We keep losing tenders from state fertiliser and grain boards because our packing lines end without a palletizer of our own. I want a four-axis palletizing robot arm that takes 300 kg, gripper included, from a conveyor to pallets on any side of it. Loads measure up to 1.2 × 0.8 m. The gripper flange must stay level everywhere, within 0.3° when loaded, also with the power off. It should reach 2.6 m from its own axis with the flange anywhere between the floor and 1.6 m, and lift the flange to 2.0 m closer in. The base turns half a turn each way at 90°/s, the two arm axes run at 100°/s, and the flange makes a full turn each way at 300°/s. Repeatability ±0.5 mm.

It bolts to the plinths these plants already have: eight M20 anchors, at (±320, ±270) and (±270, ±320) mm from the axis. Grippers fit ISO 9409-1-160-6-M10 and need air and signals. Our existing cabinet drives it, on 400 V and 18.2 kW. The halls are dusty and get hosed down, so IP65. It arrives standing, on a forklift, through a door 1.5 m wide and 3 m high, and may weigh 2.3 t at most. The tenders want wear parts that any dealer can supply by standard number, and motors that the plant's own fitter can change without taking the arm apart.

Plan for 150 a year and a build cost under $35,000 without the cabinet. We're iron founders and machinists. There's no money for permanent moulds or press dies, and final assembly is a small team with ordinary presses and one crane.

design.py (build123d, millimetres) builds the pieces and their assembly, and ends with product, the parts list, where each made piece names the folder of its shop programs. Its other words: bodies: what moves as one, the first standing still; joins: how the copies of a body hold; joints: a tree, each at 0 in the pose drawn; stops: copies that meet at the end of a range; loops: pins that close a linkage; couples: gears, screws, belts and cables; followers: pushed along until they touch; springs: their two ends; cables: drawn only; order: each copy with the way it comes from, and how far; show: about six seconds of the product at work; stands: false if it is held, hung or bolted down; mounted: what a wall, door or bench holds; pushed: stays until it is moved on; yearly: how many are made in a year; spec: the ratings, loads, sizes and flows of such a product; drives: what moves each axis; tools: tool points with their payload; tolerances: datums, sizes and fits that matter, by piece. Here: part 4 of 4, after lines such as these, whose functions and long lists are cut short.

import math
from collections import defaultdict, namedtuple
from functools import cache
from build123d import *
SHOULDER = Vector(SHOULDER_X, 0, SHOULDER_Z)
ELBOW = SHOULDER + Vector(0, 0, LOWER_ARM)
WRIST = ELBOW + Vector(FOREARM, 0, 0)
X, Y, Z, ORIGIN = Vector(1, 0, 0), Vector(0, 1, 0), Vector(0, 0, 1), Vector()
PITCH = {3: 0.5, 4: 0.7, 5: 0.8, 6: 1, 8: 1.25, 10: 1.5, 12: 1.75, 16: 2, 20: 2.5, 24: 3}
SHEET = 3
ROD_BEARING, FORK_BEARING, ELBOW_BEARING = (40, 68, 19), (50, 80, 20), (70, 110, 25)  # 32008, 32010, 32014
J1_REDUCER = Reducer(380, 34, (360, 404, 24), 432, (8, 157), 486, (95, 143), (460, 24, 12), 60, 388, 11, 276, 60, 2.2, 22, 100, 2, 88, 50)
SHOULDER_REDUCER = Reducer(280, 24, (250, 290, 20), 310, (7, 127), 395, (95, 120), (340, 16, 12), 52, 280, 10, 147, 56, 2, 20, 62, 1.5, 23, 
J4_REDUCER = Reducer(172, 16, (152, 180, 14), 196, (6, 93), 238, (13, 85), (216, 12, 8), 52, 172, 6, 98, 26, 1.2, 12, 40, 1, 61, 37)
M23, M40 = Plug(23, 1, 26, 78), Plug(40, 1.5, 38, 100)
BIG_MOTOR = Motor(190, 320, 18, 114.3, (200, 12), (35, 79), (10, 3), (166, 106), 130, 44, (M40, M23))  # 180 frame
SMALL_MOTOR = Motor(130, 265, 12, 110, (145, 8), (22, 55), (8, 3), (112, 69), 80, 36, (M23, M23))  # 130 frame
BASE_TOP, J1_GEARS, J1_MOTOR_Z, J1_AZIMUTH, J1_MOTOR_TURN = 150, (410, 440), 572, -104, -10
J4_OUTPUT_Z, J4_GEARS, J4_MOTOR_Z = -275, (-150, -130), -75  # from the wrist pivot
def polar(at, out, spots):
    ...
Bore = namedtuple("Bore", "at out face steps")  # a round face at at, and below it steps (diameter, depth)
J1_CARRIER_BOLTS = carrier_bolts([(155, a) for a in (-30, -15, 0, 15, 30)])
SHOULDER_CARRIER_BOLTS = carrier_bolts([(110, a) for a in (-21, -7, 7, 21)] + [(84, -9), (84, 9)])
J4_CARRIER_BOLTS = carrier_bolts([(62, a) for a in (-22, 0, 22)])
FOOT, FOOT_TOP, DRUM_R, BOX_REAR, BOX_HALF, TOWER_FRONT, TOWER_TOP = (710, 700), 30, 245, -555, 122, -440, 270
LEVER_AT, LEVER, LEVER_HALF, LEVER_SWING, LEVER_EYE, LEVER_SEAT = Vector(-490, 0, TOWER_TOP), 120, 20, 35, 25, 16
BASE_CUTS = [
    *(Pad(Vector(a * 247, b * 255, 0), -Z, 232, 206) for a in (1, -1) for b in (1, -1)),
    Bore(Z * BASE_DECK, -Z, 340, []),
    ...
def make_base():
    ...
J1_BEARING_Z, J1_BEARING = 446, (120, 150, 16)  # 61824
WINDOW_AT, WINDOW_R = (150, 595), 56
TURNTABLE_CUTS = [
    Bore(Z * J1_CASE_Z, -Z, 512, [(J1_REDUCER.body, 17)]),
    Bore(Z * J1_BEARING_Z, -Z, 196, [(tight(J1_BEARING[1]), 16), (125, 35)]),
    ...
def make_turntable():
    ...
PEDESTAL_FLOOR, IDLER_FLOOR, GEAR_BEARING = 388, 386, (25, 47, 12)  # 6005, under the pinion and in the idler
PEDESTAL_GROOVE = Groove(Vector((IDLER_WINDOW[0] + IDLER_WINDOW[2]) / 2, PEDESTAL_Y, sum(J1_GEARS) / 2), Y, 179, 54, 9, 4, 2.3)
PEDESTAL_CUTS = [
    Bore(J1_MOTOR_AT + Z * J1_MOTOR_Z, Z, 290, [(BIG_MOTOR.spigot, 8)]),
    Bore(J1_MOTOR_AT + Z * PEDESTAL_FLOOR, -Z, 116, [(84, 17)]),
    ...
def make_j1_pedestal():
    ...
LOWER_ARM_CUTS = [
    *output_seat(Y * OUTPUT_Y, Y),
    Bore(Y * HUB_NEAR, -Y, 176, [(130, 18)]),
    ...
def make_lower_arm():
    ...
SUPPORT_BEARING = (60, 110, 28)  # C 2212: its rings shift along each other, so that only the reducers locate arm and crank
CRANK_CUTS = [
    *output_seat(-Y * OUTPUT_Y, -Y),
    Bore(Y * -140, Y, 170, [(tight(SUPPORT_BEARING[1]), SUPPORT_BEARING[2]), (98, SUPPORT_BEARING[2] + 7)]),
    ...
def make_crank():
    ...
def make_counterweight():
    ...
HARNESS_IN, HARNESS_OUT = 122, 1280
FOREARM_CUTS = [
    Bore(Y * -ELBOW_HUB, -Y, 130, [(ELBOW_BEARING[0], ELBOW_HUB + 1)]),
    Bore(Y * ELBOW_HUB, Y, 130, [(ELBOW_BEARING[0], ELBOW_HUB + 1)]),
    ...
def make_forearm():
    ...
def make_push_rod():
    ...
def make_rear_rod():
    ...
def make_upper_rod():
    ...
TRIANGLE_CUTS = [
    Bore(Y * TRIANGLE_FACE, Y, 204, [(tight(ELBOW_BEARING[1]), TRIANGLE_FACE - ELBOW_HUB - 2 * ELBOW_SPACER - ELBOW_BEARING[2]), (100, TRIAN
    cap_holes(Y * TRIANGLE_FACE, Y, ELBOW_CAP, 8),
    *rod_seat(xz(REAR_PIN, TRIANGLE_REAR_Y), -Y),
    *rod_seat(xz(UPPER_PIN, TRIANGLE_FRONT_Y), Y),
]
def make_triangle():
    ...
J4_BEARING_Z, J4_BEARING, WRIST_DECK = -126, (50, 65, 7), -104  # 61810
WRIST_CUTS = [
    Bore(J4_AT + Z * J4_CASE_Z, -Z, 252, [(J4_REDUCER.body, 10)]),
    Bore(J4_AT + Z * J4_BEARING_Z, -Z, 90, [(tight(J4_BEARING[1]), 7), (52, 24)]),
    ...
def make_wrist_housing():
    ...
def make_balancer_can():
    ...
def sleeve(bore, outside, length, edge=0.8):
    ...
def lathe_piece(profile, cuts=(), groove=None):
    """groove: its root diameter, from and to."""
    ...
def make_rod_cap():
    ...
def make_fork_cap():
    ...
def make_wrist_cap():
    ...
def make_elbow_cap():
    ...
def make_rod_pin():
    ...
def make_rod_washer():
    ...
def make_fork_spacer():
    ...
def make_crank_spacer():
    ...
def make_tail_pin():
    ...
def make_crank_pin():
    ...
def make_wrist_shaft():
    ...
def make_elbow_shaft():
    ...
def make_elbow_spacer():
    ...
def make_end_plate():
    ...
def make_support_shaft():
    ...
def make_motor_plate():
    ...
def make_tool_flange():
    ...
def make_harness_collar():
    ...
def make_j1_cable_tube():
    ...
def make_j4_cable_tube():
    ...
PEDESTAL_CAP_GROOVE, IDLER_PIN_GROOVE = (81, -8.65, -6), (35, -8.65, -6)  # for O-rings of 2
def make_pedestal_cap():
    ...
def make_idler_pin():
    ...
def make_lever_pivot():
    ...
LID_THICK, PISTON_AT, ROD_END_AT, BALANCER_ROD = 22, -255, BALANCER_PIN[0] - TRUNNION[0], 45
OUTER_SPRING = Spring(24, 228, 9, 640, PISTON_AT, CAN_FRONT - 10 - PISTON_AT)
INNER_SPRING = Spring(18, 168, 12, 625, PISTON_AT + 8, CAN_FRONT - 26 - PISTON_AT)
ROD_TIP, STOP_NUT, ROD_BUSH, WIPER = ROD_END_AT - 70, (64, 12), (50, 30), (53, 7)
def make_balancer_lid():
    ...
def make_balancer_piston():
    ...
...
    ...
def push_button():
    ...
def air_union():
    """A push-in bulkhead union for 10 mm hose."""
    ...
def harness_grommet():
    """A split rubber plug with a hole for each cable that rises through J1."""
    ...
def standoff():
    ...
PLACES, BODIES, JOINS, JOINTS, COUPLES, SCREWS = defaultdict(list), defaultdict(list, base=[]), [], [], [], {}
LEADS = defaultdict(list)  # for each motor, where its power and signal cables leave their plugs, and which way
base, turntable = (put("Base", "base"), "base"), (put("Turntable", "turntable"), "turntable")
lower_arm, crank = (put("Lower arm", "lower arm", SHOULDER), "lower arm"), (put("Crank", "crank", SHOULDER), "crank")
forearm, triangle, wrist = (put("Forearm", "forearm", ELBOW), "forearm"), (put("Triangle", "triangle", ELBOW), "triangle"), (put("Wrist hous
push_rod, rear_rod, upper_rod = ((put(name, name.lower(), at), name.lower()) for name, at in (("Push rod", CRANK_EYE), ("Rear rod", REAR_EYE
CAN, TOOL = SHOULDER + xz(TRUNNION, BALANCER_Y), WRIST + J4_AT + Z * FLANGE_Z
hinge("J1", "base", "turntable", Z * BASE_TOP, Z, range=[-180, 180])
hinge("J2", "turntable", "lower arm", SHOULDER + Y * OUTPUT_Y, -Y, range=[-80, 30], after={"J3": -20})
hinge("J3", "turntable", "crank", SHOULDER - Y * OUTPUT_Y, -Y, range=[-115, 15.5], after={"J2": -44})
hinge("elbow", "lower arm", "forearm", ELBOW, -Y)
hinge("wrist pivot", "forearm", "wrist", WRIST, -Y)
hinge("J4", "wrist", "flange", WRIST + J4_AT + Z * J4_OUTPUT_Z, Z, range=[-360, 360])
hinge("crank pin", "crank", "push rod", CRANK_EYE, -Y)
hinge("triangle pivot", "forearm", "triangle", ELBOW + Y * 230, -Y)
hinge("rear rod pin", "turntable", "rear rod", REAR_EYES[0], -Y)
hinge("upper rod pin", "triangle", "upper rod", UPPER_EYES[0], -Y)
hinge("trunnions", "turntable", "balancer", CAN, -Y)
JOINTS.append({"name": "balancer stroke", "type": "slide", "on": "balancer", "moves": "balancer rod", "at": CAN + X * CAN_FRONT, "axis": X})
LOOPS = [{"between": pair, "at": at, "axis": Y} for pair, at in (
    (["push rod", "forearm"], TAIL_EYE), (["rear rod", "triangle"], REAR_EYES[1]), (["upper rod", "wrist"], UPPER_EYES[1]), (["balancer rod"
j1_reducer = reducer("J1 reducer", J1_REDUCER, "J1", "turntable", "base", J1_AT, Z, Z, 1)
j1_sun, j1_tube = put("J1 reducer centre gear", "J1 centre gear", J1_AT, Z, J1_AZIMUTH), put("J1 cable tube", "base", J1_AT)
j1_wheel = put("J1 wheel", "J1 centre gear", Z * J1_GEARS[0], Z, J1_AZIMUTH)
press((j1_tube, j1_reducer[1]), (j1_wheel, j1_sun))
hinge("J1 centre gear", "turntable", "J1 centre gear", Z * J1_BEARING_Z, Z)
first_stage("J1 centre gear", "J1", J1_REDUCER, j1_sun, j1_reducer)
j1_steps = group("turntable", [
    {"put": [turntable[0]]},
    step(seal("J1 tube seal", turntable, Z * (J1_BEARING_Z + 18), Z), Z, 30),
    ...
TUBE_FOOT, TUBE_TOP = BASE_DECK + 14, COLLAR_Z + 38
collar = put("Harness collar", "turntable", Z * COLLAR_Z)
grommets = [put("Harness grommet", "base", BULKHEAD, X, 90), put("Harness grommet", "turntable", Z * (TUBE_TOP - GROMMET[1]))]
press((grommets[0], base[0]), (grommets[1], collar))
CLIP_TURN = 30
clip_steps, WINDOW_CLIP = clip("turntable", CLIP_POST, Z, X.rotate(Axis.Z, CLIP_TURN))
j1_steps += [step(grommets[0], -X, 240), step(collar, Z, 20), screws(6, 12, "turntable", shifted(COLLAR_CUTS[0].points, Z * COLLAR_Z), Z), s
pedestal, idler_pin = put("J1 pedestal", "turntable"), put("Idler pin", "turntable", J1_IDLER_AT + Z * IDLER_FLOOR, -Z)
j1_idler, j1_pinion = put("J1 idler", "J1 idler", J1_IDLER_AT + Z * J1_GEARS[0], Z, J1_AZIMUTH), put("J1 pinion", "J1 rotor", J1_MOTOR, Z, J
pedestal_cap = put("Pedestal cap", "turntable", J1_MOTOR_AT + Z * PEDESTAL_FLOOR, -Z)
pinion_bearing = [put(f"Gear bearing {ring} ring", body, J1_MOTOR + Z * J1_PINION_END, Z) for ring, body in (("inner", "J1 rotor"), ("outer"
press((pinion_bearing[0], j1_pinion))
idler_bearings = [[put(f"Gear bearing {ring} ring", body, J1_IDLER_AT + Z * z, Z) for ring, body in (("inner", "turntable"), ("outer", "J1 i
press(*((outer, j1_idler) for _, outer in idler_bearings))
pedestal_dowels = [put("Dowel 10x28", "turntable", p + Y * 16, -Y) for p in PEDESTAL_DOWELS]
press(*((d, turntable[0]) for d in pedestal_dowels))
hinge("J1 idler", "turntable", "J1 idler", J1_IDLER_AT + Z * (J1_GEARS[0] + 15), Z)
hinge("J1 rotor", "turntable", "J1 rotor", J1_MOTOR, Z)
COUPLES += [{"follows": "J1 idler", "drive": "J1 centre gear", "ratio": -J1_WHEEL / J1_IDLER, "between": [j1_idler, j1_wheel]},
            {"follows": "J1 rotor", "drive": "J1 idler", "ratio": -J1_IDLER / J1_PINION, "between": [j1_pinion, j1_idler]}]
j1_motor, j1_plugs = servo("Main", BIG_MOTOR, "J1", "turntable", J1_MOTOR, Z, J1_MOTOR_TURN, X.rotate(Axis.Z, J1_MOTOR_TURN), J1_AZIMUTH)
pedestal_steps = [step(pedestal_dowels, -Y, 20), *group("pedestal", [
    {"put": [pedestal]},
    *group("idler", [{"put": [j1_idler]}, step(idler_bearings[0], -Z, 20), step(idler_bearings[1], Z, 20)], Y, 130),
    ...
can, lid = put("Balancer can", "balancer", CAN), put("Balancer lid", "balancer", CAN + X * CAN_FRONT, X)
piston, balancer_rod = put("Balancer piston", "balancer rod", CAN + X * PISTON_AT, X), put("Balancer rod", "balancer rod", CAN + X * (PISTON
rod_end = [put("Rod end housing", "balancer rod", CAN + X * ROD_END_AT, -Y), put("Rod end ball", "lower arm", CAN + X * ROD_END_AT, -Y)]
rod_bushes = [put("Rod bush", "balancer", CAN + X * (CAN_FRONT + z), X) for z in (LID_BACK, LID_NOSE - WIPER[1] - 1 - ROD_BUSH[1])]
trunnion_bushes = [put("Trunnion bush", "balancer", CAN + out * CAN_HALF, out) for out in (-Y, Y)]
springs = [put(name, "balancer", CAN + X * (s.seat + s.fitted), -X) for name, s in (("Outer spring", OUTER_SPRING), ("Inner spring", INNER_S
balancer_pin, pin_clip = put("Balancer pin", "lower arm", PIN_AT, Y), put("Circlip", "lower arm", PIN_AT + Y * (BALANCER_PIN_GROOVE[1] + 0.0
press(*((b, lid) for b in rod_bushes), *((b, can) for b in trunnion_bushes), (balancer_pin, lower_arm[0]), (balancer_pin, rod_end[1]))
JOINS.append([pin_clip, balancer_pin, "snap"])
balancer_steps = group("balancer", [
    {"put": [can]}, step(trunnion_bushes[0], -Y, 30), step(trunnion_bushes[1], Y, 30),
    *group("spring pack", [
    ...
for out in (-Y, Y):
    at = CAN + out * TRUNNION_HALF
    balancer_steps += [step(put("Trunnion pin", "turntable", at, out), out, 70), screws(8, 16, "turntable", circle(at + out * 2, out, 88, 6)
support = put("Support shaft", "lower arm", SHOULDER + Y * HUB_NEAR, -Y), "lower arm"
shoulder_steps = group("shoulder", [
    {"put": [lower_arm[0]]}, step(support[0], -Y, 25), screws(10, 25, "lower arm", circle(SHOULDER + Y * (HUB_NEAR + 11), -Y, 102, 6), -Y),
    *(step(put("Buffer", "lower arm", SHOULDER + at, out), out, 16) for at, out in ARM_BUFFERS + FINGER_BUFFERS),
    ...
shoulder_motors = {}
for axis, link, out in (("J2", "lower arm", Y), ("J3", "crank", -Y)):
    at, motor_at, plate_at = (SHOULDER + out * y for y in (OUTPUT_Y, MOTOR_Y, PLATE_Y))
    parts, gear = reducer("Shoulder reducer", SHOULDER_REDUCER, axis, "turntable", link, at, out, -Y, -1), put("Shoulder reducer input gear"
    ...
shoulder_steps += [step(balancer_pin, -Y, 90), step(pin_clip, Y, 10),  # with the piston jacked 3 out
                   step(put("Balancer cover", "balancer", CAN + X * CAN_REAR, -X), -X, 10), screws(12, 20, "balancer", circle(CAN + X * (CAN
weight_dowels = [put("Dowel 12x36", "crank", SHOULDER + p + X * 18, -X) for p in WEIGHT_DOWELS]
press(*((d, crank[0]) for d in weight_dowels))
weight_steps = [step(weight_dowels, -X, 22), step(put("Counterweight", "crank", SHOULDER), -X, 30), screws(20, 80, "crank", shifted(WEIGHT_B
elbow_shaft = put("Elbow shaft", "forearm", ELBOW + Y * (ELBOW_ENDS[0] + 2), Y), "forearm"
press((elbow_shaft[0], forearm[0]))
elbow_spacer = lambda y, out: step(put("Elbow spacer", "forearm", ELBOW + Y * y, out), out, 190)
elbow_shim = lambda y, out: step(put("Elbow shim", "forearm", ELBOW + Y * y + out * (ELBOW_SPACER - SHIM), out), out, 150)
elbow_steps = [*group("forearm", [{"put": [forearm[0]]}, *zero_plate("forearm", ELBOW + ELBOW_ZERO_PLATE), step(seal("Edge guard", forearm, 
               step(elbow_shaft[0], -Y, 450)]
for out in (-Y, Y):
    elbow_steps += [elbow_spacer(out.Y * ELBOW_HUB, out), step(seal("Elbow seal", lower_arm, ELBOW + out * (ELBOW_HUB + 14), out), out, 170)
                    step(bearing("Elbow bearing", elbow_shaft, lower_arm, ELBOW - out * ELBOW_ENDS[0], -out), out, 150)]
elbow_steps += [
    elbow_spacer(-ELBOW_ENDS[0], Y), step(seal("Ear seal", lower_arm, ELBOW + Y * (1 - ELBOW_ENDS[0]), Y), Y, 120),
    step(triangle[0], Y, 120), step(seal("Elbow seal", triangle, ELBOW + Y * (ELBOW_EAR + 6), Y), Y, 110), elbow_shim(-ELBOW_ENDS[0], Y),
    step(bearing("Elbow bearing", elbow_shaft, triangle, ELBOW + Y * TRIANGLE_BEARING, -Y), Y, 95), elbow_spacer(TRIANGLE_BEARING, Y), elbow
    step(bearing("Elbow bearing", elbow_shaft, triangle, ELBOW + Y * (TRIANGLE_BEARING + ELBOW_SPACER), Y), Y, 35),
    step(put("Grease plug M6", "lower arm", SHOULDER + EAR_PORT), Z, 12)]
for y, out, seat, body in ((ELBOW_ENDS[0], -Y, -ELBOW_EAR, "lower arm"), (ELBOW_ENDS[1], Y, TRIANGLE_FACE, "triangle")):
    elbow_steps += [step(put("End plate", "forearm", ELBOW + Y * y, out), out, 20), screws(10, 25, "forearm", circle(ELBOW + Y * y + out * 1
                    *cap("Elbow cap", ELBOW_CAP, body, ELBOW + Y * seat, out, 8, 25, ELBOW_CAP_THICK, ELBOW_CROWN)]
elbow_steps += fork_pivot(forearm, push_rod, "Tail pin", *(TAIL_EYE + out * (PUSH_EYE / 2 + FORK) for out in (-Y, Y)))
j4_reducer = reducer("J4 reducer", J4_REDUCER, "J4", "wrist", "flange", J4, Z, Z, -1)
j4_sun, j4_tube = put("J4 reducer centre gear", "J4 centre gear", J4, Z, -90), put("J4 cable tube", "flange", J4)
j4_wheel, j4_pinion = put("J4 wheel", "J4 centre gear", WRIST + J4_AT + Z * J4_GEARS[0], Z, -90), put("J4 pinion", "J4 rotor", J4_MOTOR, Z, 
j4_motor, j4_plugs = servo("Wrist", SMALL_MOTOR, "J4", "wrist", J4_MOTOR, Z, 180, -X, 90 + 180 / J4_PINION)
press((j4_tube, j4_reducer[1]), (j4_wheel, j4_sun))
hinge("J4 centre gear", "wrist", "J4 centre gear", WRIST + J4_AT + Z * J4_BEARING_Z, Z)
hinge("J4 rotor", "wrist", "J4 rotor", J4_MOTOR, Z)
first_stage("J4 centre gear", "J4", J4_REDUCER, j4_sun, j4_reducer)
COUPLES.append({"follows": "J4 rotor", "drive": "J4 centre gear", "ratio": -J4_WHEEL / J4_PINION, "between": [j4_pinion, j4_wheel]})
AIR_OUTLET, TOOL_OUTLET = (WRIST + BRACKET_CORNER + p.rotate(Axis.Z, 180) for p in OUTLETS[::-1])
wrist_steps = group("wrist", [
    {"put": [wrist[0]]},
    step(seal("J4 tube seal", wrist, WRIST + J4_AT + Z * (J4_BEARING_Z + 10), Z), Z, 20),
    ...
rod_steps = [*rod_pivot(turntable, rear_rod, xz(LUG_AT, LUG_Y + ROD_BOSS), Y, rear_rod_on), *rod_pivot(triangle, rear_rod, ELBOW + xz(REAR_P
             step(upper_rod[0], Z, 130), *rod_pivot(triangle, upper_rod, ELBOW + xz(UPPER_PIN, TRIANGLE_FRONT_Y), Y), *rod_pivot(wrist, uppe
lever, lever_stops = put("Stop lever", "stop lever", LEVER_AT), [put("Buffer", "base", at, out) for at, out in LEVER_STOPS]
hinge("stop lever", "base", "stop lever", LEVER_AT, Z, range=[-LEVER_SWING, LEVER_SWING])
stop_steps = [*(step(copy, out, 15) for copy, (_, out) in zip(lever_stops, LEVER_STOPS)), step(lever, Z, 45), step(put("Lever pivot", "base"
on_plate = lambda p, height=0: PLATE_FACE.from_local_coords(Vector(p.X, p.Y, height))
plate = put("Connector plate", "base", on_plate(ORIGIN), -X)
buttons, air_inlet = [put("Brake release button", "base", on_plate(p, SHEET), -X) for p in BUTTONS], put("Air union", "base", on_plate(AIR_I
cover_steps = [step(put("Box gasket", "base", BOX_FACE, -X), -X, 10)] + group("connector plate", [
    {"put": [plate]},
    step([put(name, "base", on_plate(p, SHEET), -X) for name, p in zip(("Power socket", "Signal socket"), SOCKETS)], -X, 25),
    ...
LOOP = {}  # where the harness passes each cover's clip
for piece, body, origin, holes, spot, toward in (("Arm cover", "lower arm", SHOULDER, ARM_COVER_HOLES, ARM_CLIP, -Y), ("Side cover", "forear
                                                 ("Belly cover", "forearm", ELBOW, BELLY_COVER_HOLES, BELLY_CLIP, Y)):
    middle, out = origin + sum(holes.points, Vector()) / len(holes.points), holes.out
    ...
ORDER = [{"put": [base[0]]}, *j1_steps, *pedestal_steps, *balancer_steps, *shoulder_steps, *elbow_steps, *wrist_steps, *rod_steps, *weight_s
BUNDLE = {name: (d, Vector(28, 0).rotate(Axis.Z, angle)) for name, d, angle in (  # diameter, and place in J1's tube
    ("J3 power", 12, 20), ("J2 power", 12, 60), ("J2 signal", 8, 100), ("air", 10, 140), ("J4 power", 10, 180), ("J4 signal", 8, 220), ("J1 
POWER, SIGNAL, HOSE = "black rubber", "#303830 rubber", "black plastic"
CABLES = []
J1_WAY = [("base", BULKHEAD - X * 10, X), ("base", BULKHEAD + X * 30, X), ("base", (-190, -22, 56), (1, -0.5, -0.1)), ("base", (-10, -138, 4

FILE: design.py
# The cables for J1 and J3 are clipped low, and pass the near window 30 clear of the crank's stop.
WINDOW_WAY = [("turntable", (30, -68, 574), (0.5, -0.87, -0.1)), ("turntable", WINDOW_CLIP, -Y.rotate(Axis.Z, CLIP_TURN)), ("turntable", (WINDOW_AT[0] - 20, -256, WINDOW_AT[1] - 33), (0.1, -1, 0.15))]
# Between each two clips lies the slack for a joint's whole range: a loop under the shoulder, a wave below the elbow, a wave before the wrist.
ARM_WAY = [("turntable", (55, 0, 655), X), ("turntable", (190, 0, 560), X), ("lower arm", SHOULDER + (-5, 0, -185), (-0.2, 0, 1)), ("lower arm", SHOULDER + (45, 0, 300), Z), ("lower arm", LOOP["Arm cover"], Z),
           ("lower arm", SHOULDER + (30, 100, 790), (0.2, 0, 1)), ("lower arm", SHOULDER + (66, 0, 935), (0.45, -1.2, 1)), ("lower arm", SHOULDER + (140, -90, 1080), (0.2, 0, 1)),
           ("forearm", ELBOW + (HARNESS_IN, 0, 0), Z), ("forearm", LOOP["Side cover"], X), ("forearm", ELBOW + (560, 0, 80), (1, 0, -0.08)), ("forearm", LOOP["Belly cover"], X),
           ("forearm", ELBOW + (990, -46, 45), X), ("forearm", ELBOW + (1130, 46, 15), X), ("forearm", ELBOW + (HARNESS_OUT, 0, 62), (1, 0, 0.7)), ("wrist", WRIST + (10, 0, 86), X)]


def cable(d, finish, *through):
    CABLES.append({"d": d, "finish": finish, "through": [[body, Vector(p), Vector(way).normalized()] for body, p, way in through]})


def abreast(way, side, u, v):
    """One cable's points along a bundle's way: u off its middle toward side."""
    points = []
    for body, p, heading in way:
        across = Vector(heading).cross(side).normalized()
        points.append((body, Vector(p) + across.cross(Vector(heading).normalized()) * u + across * v, heading))
    return points


def harness(name, finish, start, *onward):
    """A line from its terminal behind the connector plate, through the base and up J1's tube, and on from there."""
    d, (x, y, _) = BUNDLE[name]
    cable(d, finish, *start, *abreast(J1_WAY, Z, x, y), ("base", (x, y, TUBE_FOOT), Z), ("turntable", (x, y, TUBE_TOP), Z), *onward)


def terminal(socket, v):
    return on_plate(SOCKETS[socket] + Y * v, SHEET - 18)


def from_socket(socket, v):
    return [("base", terminal(socket, v), X)]


def to_plug(axis, socket, body="turntable"):
    p, lead = LEADS[axis][socket]
    return body, p, -lead


def far_window(x, z):
    return "turntable", (WINDOW_AT[0] + x, 262, WINDOW_AT[1] + z), Y


harness("J1 power", POWER, from_socket(0, 42), *abreast(WINDOW_WAY, Z, 0, 6), ("turntable", (95, -400, 640), (-0.1, -0.7, 0.7)), ("turntable", (75, -490, 760), (-0.2, -0.3, 1)), to_plug("J1", 0))
harness("J1 signal", SIGNAL, from_socket(1, 42), *abreast(WINDOW_WAY, Z, 9, 0), ("turntable", (105, -395, 655), (-0.1, -0.6, 0.8)), ("turntable", (90, -475, 785), (-0.2, -0.2, 1)), to_plug("J1", 1))
harness("J3 power", POWER, from_socket(0, 24), *abreast(WINDOW_WAY, Z, 0, -6), ("turntable", (110, -450, 630), (-0.3, -1, 0.5)), ("turntable", (105, -545, 710), (0.4, -0.6, 0.8)), to_plug("J3", 0))
harness("J3 signal", SIGNAL, from_socket(1, 28), *abreast(WINDOW_WAY, Z, -9, 0), ("turntable", (104, -470, 618), (-0.3, -1, 0.5)), ("turntable", (114, -590, 722), (0.5, -0.6, 0.7)), to_plug("J3", 1))
harness("J2 power", POWER, from_socket(0, 6), far_window(8, 4), ("turntable", (110, 450, 650), (-0.3, 1, 0.4)), ("turntable", (105, 545, 710), (0.4, 0.6, 0.8)), to_plug("J2", 0))
harness("J2 signal", SIGNAL, from_socket(1, 14), far_window(-8, -14), ("turntable", (104, 470, 636), (-0.25, 1, 0.5)), ("turntable", (114, 590, 722), (0.5, 0.6, 0.7)), to_plug("J2", 1))
harness("J4 power", POWER, from_socket(0, -12), *abreast(ARM_WAY, Y, -5, 0), to_plug("J4", 0, "wrist"))
harness("J4 signal", SIGNAL, from_socket(1, 0), *abreast(ARM_WAY, Y, 0, 8), to_plug("J4", 1, "wrist"))
harness("tool", SIGNAL, from_socket(1, -12), *abreast(ARM_WAY, Y, 0, -8), ("wrist", WRIST + (82, 36, 38), (0.5, 0.5, -0.7)), ("wrist", TOOL_OUTLET - X * 16, X))
harness("air", HOSE, [("base", on_plate(AIR_INLET, SHEET - 24), X), ("base", (-488, 50, 148), (0.2, -0.3, -1)), ("base", (TOWER_FRONT + 10, 10, 90), (1, -0.4, -0.4))], *abreast(ARM_WAY, Y, 5, 0), ("wrist", AIR_OUTLET - X * 24, X))


def jumper(d, finish, start, end, rise):
    """A wire that arches from one terminal behind the connector plate to another."""
    cable(d, finish, ("base", start, X), ("base", (start + end) / 2 + X * rise, end - start), ("base", end, -X))


def on_board(board, p):
    return on_plate(BOARDS[board] + Vector(p.X, -p.Y), -STANDOFF - BOARD[2])


jumper(4, SIGNAL, terminal(1, -44), on_board(0, SUPPLY_PLUG), 42)
jumper(5, POWER, on_board(0, BRAKE_PLUG), terminal(0, -30), 50)
jumper(4, SIGNAL, on_board(1, BATTERY_PLUG), terminal(1, -26), 30)
jumper(4, "#9ab82a plastic", on_plate(EARTH_STUD, -12), terminal(0, -44), 32)
for at, pads in zip(BUTTONS, BUTTON_PADS):
    for side in (-1, 1):
        jumper(1.5, "red plastic", on_plate(at + X * 2 * side, SHEET - 19), on_board(0, pads + X * side * WIRE_PITCH / 2), 28)


def copies(piece, shape):
    return [place * shape for place in PLACES[piece]]


if __name__ == "__main__":
    assembly = Compound(children=[
        *copies("Base", make_base()),  # Base
        *copies("Crank", make_crank()),  # Crank
        *copies("Forearm", make_forearm()),  # Forearm
        *copies("Triangle", make_triangle()),  # Triangle
        *copies("Wrist housing", make_wrist_housing()),  # Wrist housing
        *copies("Push rod", make_push_rod()),  # Push rod
        *copies("Rear rod", make_rear_rod()),  # Rear rod
        *copies("Upper rod", make_upper_rod()),  # Upper rod
        *copies("J1 cable tube", make_j1_cable_tube()),  # J1 cable tube
        *copies("J1 wheel", make_j1_wheel()),  # J1 wheel
        *copies("Striker", make_striker()),  # Striker
        *copies("Harness collar", make_harness_collar()),  # Harness collar
        *copies("J1 pedestal", make_j1_pedestal()),  # J1 pedestal
        *copies("Idler pin", make_idler_pin()),  # Idler pin
        *copies("J1 idler", make_j1_idler()),  # J1 idler
        *copies("J1 pinion", make_j1_pinion()),  # J1 pinion
        *copies("Pedestal cap", make_pedestal_cap()),  # Pedestal cap
        *copies("Balancer can", make_balancer_can()),  # Balancer can
        *copies("Balancer lid", make_balancer_lid()),  # Balancer lid
        *copies("Balancer piston", make_balancer_piston()),  # Balancer piston
        *copies("Balancer rod", make_balancer_rod()),  # Balancer rod
        *copies("Stop nut", make_stop_nut()),  # Stop nut
        *copies("Balancer pin", make_balancer_pin()),  # Balancer pin
        *copies("Outer spring", make_outer_spring()),  # Outer spring
        *copies("Inner spring", make_inner_spring()),  # Inner spring
        *copies("Balancer cover", make_balancer_cover()),  # Balancer cover
        *copies("Trunnion pin", make_trunnion_pin()),  # Trunnion pin
        *copies("Support shaft", make_support_shaft()),  # Support shaft
        *copies("Crank pin", make_crank_pin()),  # Crank pin
        *copies("Crank spacer", make_crank_spacer()),  # Crank spacer
        *copies("Fork cap", make_fork_cap()),  # Fork cap
        *copies("Fork spacer", make_fork_spacer()),  # Fork spacer
        *copies("Motor plate", make_motor_plate()),  # Motor plate
        *copies("Counterweight", make_counterweight()),  # Counterweight
        *copies("Elbow shaft", make_elbow_shaft()),  # Elbow shaft
        *copies("Elbow spacer", make_elbow_spacer()),  # Elbow spacer
        *copies("End plate", make_end_plate()),  # End plate
        *copies("Elbow cap", make_elbow_cap()),  # Elbow cap
        *copies("Tail pin", make_tail_pin()),  # Tail pin
        *copies("J4 cable tube", make_j4_cable_tube()),  # J4 cable tube
        *copies("J4 wheel", make_j4_wheel()),  # J4 wheel
        *copies("J4 pinion", make_j4_pinion()),  # J4 pinion
        *copies("Tool flange", make_tool_flange()),  # Tool flange
        *copies("Wrist shaft", make_wrist_shaft()),  # Wrist shaft
        *copies("Wrist cap", make_wrist_cap()),  # Wrist cap
        *copies("Rod pin", make_rod_pin()),  # Rod pin
        *copies("Rod cap", make_rod_cap()),  # Rod cap
        *copies("Rod washer", make_rod_washer()),  # Rod washer
        *copies("Stop lever", make_stop_lever()),  # Stop lever
        *copies("Lever pivot", make_lever_pivot()),  # Lever pivot
        *copies("Connector plate", make_connector_plate()),  # Connector plate
        *copies("Box gasket", make_box_gasket()),  # Box gasket
        *copies("Button guard", make_button_guard()),  # Button guard
        *copies("Zero plate", make_zero_plate()),  # Zero plate
        *copies("Outlet bracket", make_outlet_bracket()),  # Outlet bracket
        *copies("Brake board", make_brake_board()),  # Brake board
        *copies("Battery board", make_battery_board()),  # Battery board
        *copies("Arm cover", make_arm_cover()),  # Arm cover
        *copies("Side cover", make_side_cover()),  # Side cover
        *copies("Belly cover", make_belly_cover()),  # Belly cover
        *copies("Lower arm", make_lower_arm()),  # Lower arm
        *copies("Turntable", make_turntable()),  # Turntable
        *copies("Main motor housing", motor_housing(BIG_MOTOR)),  # Main motor housing
        *copies("Main motor stator", motor_stator(BIG_MOTOR)),  # Main motor stator
        *copies("Main motor front bearing", motor_bearing(BIG_MOTOR, rear=False)),  # Main motor front bearing
        *copies("Main motor rear bearing", motor_bearing(BIG_MOTOR, rear=True)),  # Main motor rear bearing
        *copies("Main motor brake", motor_brake(BIG_MOTOR)),  # Main motor brake
        *copies("Main motor encoder", motor_encoder(BIG_MOTOR)),  # Main motor encoder
        *copies("Main motor rotor", motor_rotor(BIG_MOTOR, 10)),  # Main motor rotor
        *copies("Main motor O-ring", face_ring(motor_ring(BIG_MOTOR))),  # Main motor O-ring
        *copies("Wrist motor housing", motor_housing(SMALL_MOTOR)),  # Wrist motor housing
        *copies("Wrist motor stator", motor_stator(SMALL_MOTOR)),  # Wrist motor stator
        *copies("Wrist motor front bearing", motor_bearing(SMALL_MOTOR, rear=False)),  # Wrist motor front bearing
        *copies("Wrist motor rear bearing", motor_bearing(SMALL_MOTOR, rear=True)),  # Wrist motor rear bearing
        *copies("Wrist motor brake", motor_brake(SMALL_MOTOR)),  # Wrist motor brake
        *copies("Wrist motor encoder", motor_encoder(SMALL_MOTOR)),  # Wrist motor encoder
        *copies("Wrist motor rotor", motor_rotor(SMALL_MOTOR, 6)),  # Wrist motor rotor
        *copies("Wrist motor O-ring", face_ring(motor_ring(SMALL_MOTOR))),  # Wrist motor O-ring
        *copies("J1 reducer case", reducer_case(J1_REDUCER, True)),  # J1 reducer case
        *copies("J1 reducer carrier", reducer_carrier(J1_REDUCER, J1_CARRIER_BOLTS, 16, (108.4, 6))),  # J1 reducer carrier
        *copies("J1 reducer seal", reducer_seal(J1_REDUCER)),  # J1 reducer seal
        *copies("J1 reducer O-ring", reducer_o_ring(J1_REDUCER)),  # J1 reducer O-ring
        *copies("J1 reducer main bearing", whole_bearing(*J1_REDUCER.bearing, 0)),  # J1 reducer main bearing
        *copies("J1 reducer crankshaft", reducer_crankshaft(J1_REDUCER)),  # J1 reducer crankshaft
        *copies("J1 reducer disc", reducer_disc(J1_REDUCER)),  # J1 reducer disc
        *copies("J1 reducer centre gear", centre_gear(J1_REDUCER, 130, J1_GEARS[0] + 12 - BASE_TOP, J1_BEARING_Z - BASE_TOP, J1_BEARING, (18, 4))),  # J1 reducer centre gear
        *copies("J4 reducer case", reducer_case(J4_REDUCER, True, J4_ZERO_HOLES)),  # J4 reducer case
        *copies("J4 reducer carrier", reducer_carrier(J4_REDUCER, J4_CARRIER_BOLTS, 10, (46.4, 4))),  # J4 reducer carrier
        *copies("J4 reducer seal", reducer_seal(J4_REDUCER)),  # J4 reducer seal
        *copies("J4 reducer O-ring", reducer_o_ring(J4_REDUCER)),  # J4 reducer O-ring
        *copies("J4 reducer main bearing", whole_bearing(*J4_REDUCER.bearing, 0)),  # J4 reducer main bearing
        *copies("J4 reducer crankshaft", reducer_crankshaft(J4_REDUCER)),  # J4 reducer crankshaft
        *copies("J4 reducer disc", reducer_disc(J4_REDUCER)),  # J4 reducer disc
        *copies("J4 reducer centre gear", centre_gear(J4_REDUCER, 56, J4_GEARS[0] - J4_OUTPUT_Z, J4_BEARING_Z - J4_OUTPUT_Z, J4_BEARING, (10, 3))),  # J4 reducer centre gear
        *copies("Shoulder reducer case", reducer_case(SHOULDER_REDUCER)),  # Shoulder reducer case
        *copies("Shoulder reducer carrier", reducer_carrier(SHOULDER_REDUCER, SHOULDER_CARRIER_BOLTS, 16)),  # Shoulder reducer carrier
        *copies("Shoulder reducer seal", reducer_seal(SHOULDER_REDUCER)),  # Shoulder reducer seal
        *copies("Shoulder reducer O-ring", reducer_o_ring(SHOULDER_REDUCER)),  # Shoulder reducer O-ring
        *copies("Shoulder reducer output O-ring", face_ring(OUTPUT_RING)),  # Shoulder reducer output O-ring
        *copies("Shoulder reducer main bearing", whole_bearing(*SHOULDER_REDUCER.bearing, 0)),  # Shoulder reducer main bearing
        *copies("Shoulder reducer crankshaft", reducer_crankshaft(SHOULDER_REDUCER)),  # Shoulder reducer crankshaft
        *copies("Shoulder reducer disc", reducer_disc(SHOULDER_REDUCER)),  # Shoulder reducer disc
        *copies("Shoulder reducer input gear", input_gear()),  # Shoulder reducer input gear
        *copies("J1 centre bearing inner ring", ball_inner(*J1_BEARING)),  # J1 centre bearing inner ring
        *copies("J1 centre bearing outer ring", ball_outer(*J1_BEARING)),  # J1 centre bearing outer ring
        *copies("Gear bearing inner ring", ball_inner(*GEAR_BEARING)),  # Gear bearing inner ring
        *copies("Gear bearing outer ring", ball_outer(*GEAR_BEARING)),  # Gear bearing outer ring
        *copies("Support bearing inner ring", roller_inner(*SUPPORT_BEARING)),  # Support bearing inner ring
        *copies("Support bearing outer ring", roller_outer(*SUPPORT_BEARING)),  # Support bearing outer ring
        *copies("Fork bearing inner ring", taper_cone(*FORK_BEARING)),  # Fork bearing inner ring
        *copies("Fork bearing outer ring", taper_cup(*FORK_BEARING)),  # Fork bearing outer ring
        *copies("Elbow bearing inner ring", taper_cone(*ELBOW_BEARING)),  # Elbow bearing inner ring
        *copies("Elbow bearing outer ring", taper_cup(*ELBOW_BEARING)),  # Elbow bearing outer ring
        *copies("J4 centre bearing inner ring", ball_inner(*J4_BEARING)),  # J4 centre bearing inner ring
        *copies("J4 centre bearing outer ring", ball_outer(*J4_BEARING)),  # J4 centre bearing outer ring
        *copies("Rod bearing inner ring", taper_cone(*ROD_BEARING)),  # Rod bearing inner ring
        *copies("Rod bearing outer ring", taper_cup(*ROD_BEARING)),  # Rod bearing outer ring
        *copies("J1 tube seal", lip_seal(100, 125, 12)),  # J1 tube seal
        *copies("Harness grommet", harness_grommet()),  # Harness grommet
        *copies("Motor plug M23", angled_plug(M23)),  # Motor plug M23
        *copies("Motor plug M40", angled_plug(M40)),  # Motor plug M40
        *copies("Rod shim", shim(55, 68)),  # Rod shim
        *copies("Fork shim", shim(63, 80)),  # Fork shim
        *copies("Elbow shim", shim(70, 90)),  # Elbow shim
        *copies("Pedestal O-ring", window_ring(PEDESTAL_GROOVE, 3)),  # Pedestal O-ring
        *copies("Pedestal cap O-ring", o_ring(PEDESTAL_CAP_GROOVE[0], 2)),  # Pedestal cap O-ring
        *copies("Idler pin O-ring", o_ring(IDLER_PIN_GROOVE[0], 2)),  # Idler pin O-ring
        *copies("Rod bush", rod_bush()),  # Rod bush
        *copies("Trunnion bush", trunnion_bush()),  # Trunnion bush
        *copies("Rod wiper", lip_seal(BALANCER_ROD - 0.6, *WIPER)),  # Rod wiper
        *copies("Circlip", circlip()),  # Circlip
        *copies("Cable clip", cable_clip()),  # Cable clip
        *copies("Clip post", nut(6, 10, CLIP_POST_LENGTH)),  # Clip post
        *copies("Edge guard", edge_guard()),  # Edge guard
        *copies("Tool socket", tool_socket()),  # Tool socket
        *copies("Rod end housing", rod_end_housing()),  # Rod end housing
        *copies("Rod end ball", rod_end_ball()),  # Rod end ball
        *copies("Eye bolt", eye_bolt()),  # Eye bolt
        *copies("Buffer", buffer()),  # Buffer
        *copies("Fork seal", lip_seal(62, 80, 8)),  # Fork seal
        *copies("Grease plug M6", set_screw(6, 8)),  # Grease plug M6
        *copies("Grease plug M10", set_screw(10, 8)),  # Grease plug M10
        *copies("Elbow seal", lip_seal(80, 100, 10)),  # Elbow seal
        *copies("Ear seal", lip_seal(80, 110, 10)),  # Ear seal
        *copies("J4 tube seal", lip_seal(40, 52, 7)),  # J4 tube seal
        *copies("Air union", air_union()),  # Air union
        *copies("Rod seal", lip_seal(40, 56, 8)),  # Rod seal
        *copies("Brake release button", push_button()),  # Brake release button
        *copies("Power socket", bulkhead_socket()),  # Power socket
        *copies("Signal socket", bulkhead_socket()),  # Signal socket
        *copies("Button nut", nut(7, 10, 2)),  # Button nut
        *copies("Air union nut", nut(16, 20, 5)),  # Air union nut
        *copies("Earth washer", lathe_piece(sleeve(6.4, 11, 0.7, 0.1))),  # Earth washer
        *copies("Earth nut", nut(6, 10, 5.2)),  # Earth nut
        *copies("Standoff", standoff()),  # Standoff
        *copies("Dowel 10x28", dowel(10, 28)),  # Dowel 10x28
        *copies("Dowel 12x36", dowel(12, 36)),  # Dowel 12x36
        *copies("Screw M3x6", cap_screw(3, 6)),  # Screw M3x6
        *copies("Screw M3x8", cap_screw(3, 8)),  # Screw M3x8
        *copies("Screw M4x10", cap_screw(4, 10)),  # Screw M4x10
        *copies("Screw M5x16", cap_screw(5, 16)),  # Screw M5x16
        *copies("Screw M5x20", cap_screw(5, 20)),  # Screw M5x20
        *copies("Screw M6x12", cap_screw(6, 12)),  # Screw M6x12
        *copies("Screw M6x16", cap_screw(6, 16)),  # Screw M6x16
        *copies("Screw M6x20", cap_screw(6, 20)),  # Screw M6x20
        *copies("Screw M6x30", cap_screw(6, 30)),  # Screw M6x30
        *copies("Screw M8x16", cap_screw(8, 16)),  # Screw M8x16
        *copies("Screw M8x25", cap_screw(8, 25)),  # Screw M8x25
        *copies("Screw M8x90", cap_screw(8, 90)),  # Screw M8x90
        *copies("Screw M10x25", cap_screw(10, 25)),  # Screw M10x25
        *copies("Screw M10x40", cap_screw(10, 40)),  # Screw M10x40
        *copies("Screw M10x90", cap_screw(10, 90)),  # Screw M10x90
        *copies("Screw M10x120", cap_screw(10, 120)),  # Screw M10x120
        *copies("Screw M12x20", cap_screw(12, 20)),  # Screw M12x20
        *copies("Screw M12x35", cap_screw(12, 35)),  # Screw M12x35
        *copies("Screw M12x65", cap_screw(12, 65)),  # Screw M12x65
        *copies("Screw M12x70", cap_screw(12, 70)),  # Screw M12x70
        *copies("Screw M16x60", cap_screw(16, 60)),  # Screw M16x60

        *copies("Screw M16x140", cap_screw(16, 140)),  # Screw M16x140
        *copies("Screw M20x60", cap_screw(20, 60)),  # Screw M20x60
        *copies("Screw M20x80", cap_screw(20, 80)),  # Screw M20x80
    ])

ORANGE, BLACK = "#f28a1e paint", "#2c2e2c paint"
IRON, C45, CRMO, GEAR_STEEL, PLATE_STEEL = "ductile iron", "steel C45", "alloy steel 42CrMo4", "case-hardening steel 16MnCr5", "mild steel S235"
MADE = {
    (IRON, ORANGE): ["Turntable", "J1 pedestal", "Lower arm", "Crank", "Push rod", "Forearm", "Triangle", "Wrist housing", "Motor plate"],
    (IRON, BLACK): ["Base", "Rear rod", "Upper rod", "Balancer can", "Balancer lid"],
    ("cast iron", BLACK): ["Counterweight"],
    (C45, ORANGE): ["Rod cap", "Fork cap", "Wrist cap", "Elbow cap", "Pedestal cap", "Rod washer"],
    (C45, "blackened steel"): ["Fork spacer", "Crank spacer", "Elbow spacer", "End plate", "J1 cable tube", "J4 cable tube", "Harness collar", "Balancer piston", "Lever pivot", "Stop nut"],
    (CRMO, "steel"): ["Rod pin", "Tail pin", "Crank pin", "Wrist shaft", "Elbow shaft", "Support shaft", "Idler pin", "Balancer pin"],
    (CRMO, ORANGE): ["Tool flange", "Trunnion pin"],
    (CRMO, "chrome"): ["Balancer rod"],
    (GEAR_STEEL, "steel"): ["J1 pinion", "J1 idler", "J1 wheel", "J4 pinion", "J4 wheel"],
    ("foam", "black foam"): ["Box gasket"],
    ("spring steel", BLACK): ["Outer spring", "Inner spring"],
    (PLATE_STEEL, BLACK): ["Connector plate", "Arm cover", "Side cover", "Belly cover", "Balancer cover", "Button guard", "Zero plate", "Outlet bracket"],
    ("structural steel S355", ORANGE): ["Striker", "Stop lever"],
    ("FR4", "green plastic"): ["Battery board", "Brake board"],
}


def thread(male, d, start, end, pitch=None):
    return {"male": male, "d": d, "pitch": pitch or PITCH[d], "from": start, "to": end}


def unit(name, piece, parts):
    """The parts of one bought unit: (part, finish, grams) and, if it has any, its threads."""
    return {f"{piece} {part}".strip(): {"bought": name, "finish": finish, "material": MATERIALS.get(finish, "steel"), "grams": grams, **({"threads": rest[0]} if rest else {})} for part, finish, grams, *rest in parts}


def motor_unit(name, piece, m, screw, grams):
    sockets = [thread(True, plug.thread, p, p - Y * 12, plug.pitch) for p, plug in zip(motor_sockets(m), m.plugs)]
    return unit(name, piece, [("housing", "#3a3f3d paint", grams[0], sockets), ("stator", "copper", grams[1]), ("rotor", "steel", grams[2], [thread(False, screw, -Z * m.shaft[1], Z * (26 - m.shaft[1]))]),
                              ("brake", "zinc steel", grams[3]), ("encoder", "black plastic", 150), ("front bearing", "steel", grams[4]), ("rear bearing", "steel", grams[5]), ("O-ring", "black rubber", 2)])


def reducer_unit(name, piece, r, finish, grams, bolts=(), size=0, holes=()):
    """bolts and size: the tapped holes in a hollow reducer's carrier; holes: the M4 holes in its case."""
    parts = [("main bearing", "steel", grams[2]), ("disc", "steel", grams[3]), ("crankshaft", "steel", grams[4]), ("seal", "black rubber", 60), ("O-ring", "black rubber", 6)]
    if not size:
        return unit(name, piece, [("case", finish, grams[0]), ("carrier", "blackened steel", grams[1]), ("input gear", "steel", grams[5]), ("output O-ring", "black rubber", 5), *parts])
    at, out = grease_inlet(r)
    return unit(name, piece, [("case", finish, grams[0], [thread(False, 10, at, at - out * 12, 1), *(thread(False, 4, p, p + Y * 10) for p in holes)]),
                              ("carrier", "blackened steel", grams[1], [thread(False, size, p, p + Z * 1.7 * size) for p in polar(ORIGIN, Z, bolts)]), ("centre gear", "steel", grams[5]), *parts])


def bearing_unit(name, piece, grams):
    return unit(name, piece, [("inner ring", "steel", round(0.6 * grams)), ("outer ring", "steel", round(0.4 * grams))])


MATERIALS = {"black rubber": "rubber NBR", "#3a3f3d paint": "aluminium", "copper": "copper", "black plastic": "PBT-GF30", "grey paint": "aluminium", "nickel": "brass", "yellow rubber": "TPU"}
# All cap screws are of class 12.9.
PAINTED_OVER = ["Screw M6x20", "Screw M8x16", "Screw M8x25", "Screw M12x65", "Screw M12x70"]
BOUGHT = {
    **motor_unit("AC servo motor 180 frame, 400 V 7.5 kW, 48 N m, 3000 rpm, with shaft seal, 24 V brake 50 N m and absolute encoder", "Main motor", BIG_MOTOR, 10, (10500, 13500, 9500, 4200, 370, 300)),
    **motor_unit("AC servo motor 130 frame, 400 V 2 kW, 9.6 N m, 3200 rpm, with shaft seal, 24 V brake 12 N m and absolute encoder", "Wrist motor", SMALL_MOTOR, 6, (3600, 4400, 2700, 1400, 110, 90)),
    **reducer_unit("hollow cycloidal reducer, size 400C, 35.1:1, 3900 N m, tilting moment 27 kN m", "J1 reducer", J1_REDUCER, ORANGE, (37000, 56000, 3200, 7500, 2600, 7000), J1_CARRIER_BOLTS, 16),
    **reducer_unit("cycloidal reducer, size 700, 170.6:1, 7000 N m", "Shoulder reducer", SHOULDER_REDUCER, "#3a2a20 paint", (19600, 25800, 1800, 3400, 2400, 1300)),
    **reducer_unit("hollow cycloidal reducer, size 50C, 32.5:1, 490 N m", "J4 reducer", J4_REDUCER, ORANGE, (8000, 5500, 450, 850, 280, 450), J4_CARRIER_BOLTS, 10, J4_ZERO_HOLES),
    **bearing_unit("taper roller bearing 32008, 40 x 68 x 19", "Rod bearing", 280),
    **bearing_unit("taper roller bearing 32010, 50 x 80 x 20", "Fork bearing", 370),
    **bearing_unit("taper roller bearing 32014, 70 x 110 x 25", "Elbow bearing", 840),
    **bearing_unit("sealed toroidal roller bearing C 2212, 60 x 110 x 28", "Support bearing", 1150),
    **bearing_unit("ball bearing 61824, 120 x 150 x 16", "J1 centre bearing", 540),
    **bearing_unit("ball bearing 61810, 50 x 65 x 7", "J4 centre bearing", 52),
    **bearing_unit("ball bearing 6005, 25 x 47 x 12", "Gear bearing", 80),
    **unit("rod end with spherical plain bearing, size 25, M24 x 2", "Rod end", [("housing", "zinc steel", 500, [thread(True, 24, -X * 42, -X * 94, 2)]), ("ball", "steel", 60)]),
    **{piece: {"bought": f"shaft seal DIN 3760 {size}", "finish": "black rubber", "material": "rubber NBR", "grams": grams} for piece, size, grams in (
        ("Rod seal", "40 x 56 x 8", 15), ("Fork seal", "62 x 80 x 8", 28), ("Elbow seal", "80 x 100 x 10", 45), ("Ear seal", "80 x 110 x 10", 70), ("J1 tube seal", "100 x 125 x 12", 85), ("J4 tube seal", "40 x 52 x 7", 10))},
    **unit("keyed angled plug M23, 630 V 30 A", "Motor plug M23", [("", "nickel", 140, [thread(False, 23, ORIGIN, Z * 12, M23.pitch)])]),
    **unit("keyed angled plug M40, 630 V 70 A", "Motor plug M40", [("", "nickel", 480, [thread(False, 40, ORIGIN, Z * 12, M40.pitch)])]),
    **unit("keyed bulkhead socket, size 24B, with gasket, modular, 500 V, ten contacts of 70 A and eight of 16 A", "Power socket", [("", "grey paint", 520)]),
    **unit("keyed bulkhead socket, size 24B, with gasket, 250 V, 108 contacts of 10 A", "Signal socket", [("", "grey paint", 320)]),
    **unit("keyed panel socket M12, twelve poles, 30 V 1.5 A, thread M16 x 1.5", "Tool socket", [("", "nickel", 25, [thread(True, 16, ORIGIN, -Z * 16, 1.5)])]),
    **{piece: {"bought": f"shim rings DIN 988 {size}, a pack chosen to fit", "finish": "steel", "material": "steel", "grams": grams} for piece, size, grams in (
        ("Rod shim", "55 x 68", 10), ("Fork shim", "63 x 80", 15), ("Elbow shim", "70 x 90", 20))},
    **{piece: {"bought": f"O-ring {size}", "finish": "black rubber", "material": "rubber NBR", "grams": grams} for piece, size, grams in (
        ("Pedestal O-ring", "140 x 3", 4), ("Pedestal cap O-ring", "81 x 2", 1), ("Idler pin O-ring", "35 x 2", 0.5))},
    **unit("dry-running plain bush ISO 3547, steel with PTFE lining, 45 x 50 x 30", "Rod bush", [("", "zinc steel", 85)]),
    **unit("dry-running flanged bush ISO 3547, steel with PTFE lining, 40 x 44 x 26", "Trunnion bush", [("", "zinc steel", 62)]),
    **unit("rod wiper 45 x 53 x 7", "Rod wiper", [("", "black rubber", 10)]),
    **unit("cushioned cable clip DIN 3016, 26 x 20", "Cable clip", [("", "zinc steel", 28)]),
    **unit("hexagon standoff M6 x 40", "Clip post", [("", "nickel", 20, [thread(False, 6, ORIGIN, Z * CLIP_POST_LENGTH)])]),
    **unit("open grommet for a hole of 72", "Edge guard", [("", "black rubber", 30)]),
    **unit("taper screw plug M6 x 1, thread DIN 158", "Grease plug M6", [("", "blackened steel", 1, [thread(True, 6, ORIGIN, -Z * 8)])]),
    **unit("taper screw plug DIN 906 M10 x 1", "Grease plug M10", [("", "blackened steel", 3, [thread(True, 10, ORIGIN, -Z * 8, 1)])]),
    "Circlip": {"bought": "circlip DIN 471 25 x 1.2", "finish": "blackened steel", "material": "spring steel", "grams": 2, "flexible": True},
    **unit("polyurethane buffer 40 x 14 with M8 stud", "Buffer", [("", "yellow rubber", 45, [thread(True, 8, ORIGIN, -Z * 13)])]),
    **unit("eye bolt DIN 580 M10", "Eye bolt", [("", "blackened steel", 110, [thread(True, 10, ORIGIN, -Z * 17)])]),
    **unit("push-in bulkhead union M16 x 1.5 for 10 mm air hose", "Air union", [("", "nickel", 45, [thread(True, 16, ORIGIN, -Z * 16, 1.5)])]),
    **unit("lock nut M16 x 1.5", "Air union nut", [("", "nickel", 8, [thread(False, 16, ORIGIN, Z * 5, 1.5)])]),
    **unit("push button, momentary, sealed, 24 V 3 A", "Brake release button", [("", "black plastic", 5, [thread(True, 7, -Z * SHEET, Z * 4, 0.75)])]),
    **unit("panel nut M7 x 0.75", "Button nut", [("", "nickel", 1, [thread(False, 7, ORIGIN, Z * 2, 0.75)])]),
    **unit("hexagon standoff M3 x 12", "Standoff", [("", "nickel", 2, [thread(False, 3, ORIGIN, Z * STANDOFF)])]),
    **unit("split cable grommet 90 x 20, ten cables", "Harness grommet", [("", "black rubber", 140)]),
    **unit("toothed lock washer DIN 6798 A 6.4", "Earth washer", [("", "zinc steel", 0.4)]),
    "Earth nut": {"bought": "ISO4032 M6"},
    **{piece: {"bought": "ISO2338 " + piece.split()[1]} for piece in PLACES if piece.startswith("Dowel")},
    **{piece: {"bought": name, "finish": ORANGE if piece in PAINTED_OVER else "blackened steel"} for piece, name in SCREWS.items()},
}


def seats(features):
    """Bands for a casting's bearing seats and registers: the first step of each bore. A tight seat is drawn at the middle of its band."""
    return {"general": "ISO 2768-mK", "features": [{"at": f.at - f.out * 3, "d": f.steps[0][0], "size": "H7" if f.steps[0][0] == round(f.steps[0][0], 1) else "JS7", "ra": 1.6} for f in features if isinstance(f, Bore) and f.steps]}


TOLERANCES = {name: seats(cuts) for name, cuts in (
    ("Base", BASE_CUTS), ("Turntable", TURNTABLE_CUTS), ("J1 pedestal", PEDESTAL_CUTS), ("Lower arm", LOWER_ARM_CUTS), ("Crank", CRANK_CUTS), ("Forearm", FOREARM_CUTS[1:]), ("Triangle", TRIANGLE_CUTS), ("Wrist housing", WRIST_CUTS))}
TOLERANCES["Pedestal cap"] = {"general": "ISO 2768-mK", "features": [{"at": -Z * 10, "d": GEAR_BEARING[1], "size": "H7", "ra": 1.6}]}

product = {
    "name": "Four-axis palletizing robot arm, 300 kg",
    "yearly": 150,
    "pieces": {**{name: {"folder": name.lower().replace(" ", "_"), "material": material, "finish": finish} for (material, finish), names in MADE.items() for name in names}, **BOUGHT},
    "bodies": BODIES,
    "joins": JOINS,
    "joints": JOINTS,
    "loops": LOOPS,
    "couples": COUPLES,
    "followers": [{"joint": "stop lever", "between": [lever, striker], "pushed": True}],
    "stops": [{"joint": "stop lever", "at": side * LEVER_SWING, "between": [lever, copy]} for side, copy in zip((1, -1), lever_stops)],
    "springs": [{"copy": copy, "from": ["balancer", CAN + X * (s.seat + s.fitted)], "to": ["balancer rod", CAN + X * s.seat]} for copy, s in zip(springs, (OUTER_SPRING, INNER_SPRING))],
    "drives": [
        {"joint": "J1", "by": [j1_motor[1], j1_motor[-1]], "rated": 3900, "peak": 9800, "speed": 90, "brake": True},
        *({"joint": axis, "by": [parts[1], parts[-1]], "rated": 6900, "peak": 17000, "speed": 100, "brake": True} for axis, parts in shoulder_motors.items()),
        {"joint": "J4", "by": [j4_motor[1], j4_motor[-1]], "rated": 490, "peak": 1200, "speed": 300, "brake": True},
    ],
    "tools": [{"on": flange, "at": TOOL, "payload_kg": 300}],
    # Rails, all from the controller's cabinet, which is left out, through the two bulkhead sockets:
    #   motor power, 3 x 400 V from four servo drives: J1, J2 and J3 19 A each (50 A peak), through 70 A contacts and M40 plugs; J4 5 A (15 A peak), through 16 A contacts and an M23 plug
    #   brakes, 24 V 5 A from the drives' brake outputs; the brake board's guarded buttons feed the same lines from its own 24 V 5 A inlet, and its suppressors quench the coils at 38 V
    #   encoders, 5 V 1 A from the drives; 3.6 V from the battery board keeps their turns counted
    # J1, J2, J3: a 12 mm cable (4 x 4 mm2, and a pair for the 1.2 A brake) and an 8 mm cable (encoder, battery, thermistor) to each motor's two plugs
    # J4: a 10 mm cable (4 x 1.5 mm2, and a pair for the 0.7 A brake) and an 8 mm cable (encoder, battery, thermistor), through both arms
    # The stop buttons are on the cabinet and the pendant: they cut the drives' power and the brake rail, and the springs apply the brakes.
    # Gripper: an 8 mm cable of twelve cores (24 V 1.5 A, inputs and outputs) from the signal socket to the tool socket on the wrist
    # Air: a 10 mm hose, 6 bar, from the connector plate to the wrist. Earth: from the stud to the power socket, and on in each power cable.
    "cables": CABLES,
    "order": ORDER,
    "show": [
        {"move": {"J1": -45, "J2": -35, "J3": -45, "J4": 45}, "seconds": 1.3},
        {"move": {"J2": -10, "J3": -5}, "seconds": 0.9},
        {"move": {"J1": 40, "J2": -30, "J3": -10, "J4": -140}, "seconds": 2},
        {"move": {"J2": -58, "J3": -62}, "seconds": 1.1},
        {"move": {"J1": 10, "J2": 12, "J3": -12, "J4": 0}, "seconds": 1.3},
        {"move": {"J1": 0, "J2": 0, "J3": 0}, "seconds": 0.6},
    ],
    "tolerances": TOLERANCES,
    "stands": False,
    "mounted": [base[0]],
    "spec": {"grams": 2060000, "size": [None, 1332.5, 2543.7], "ip": 65, "watts": 18200},
}
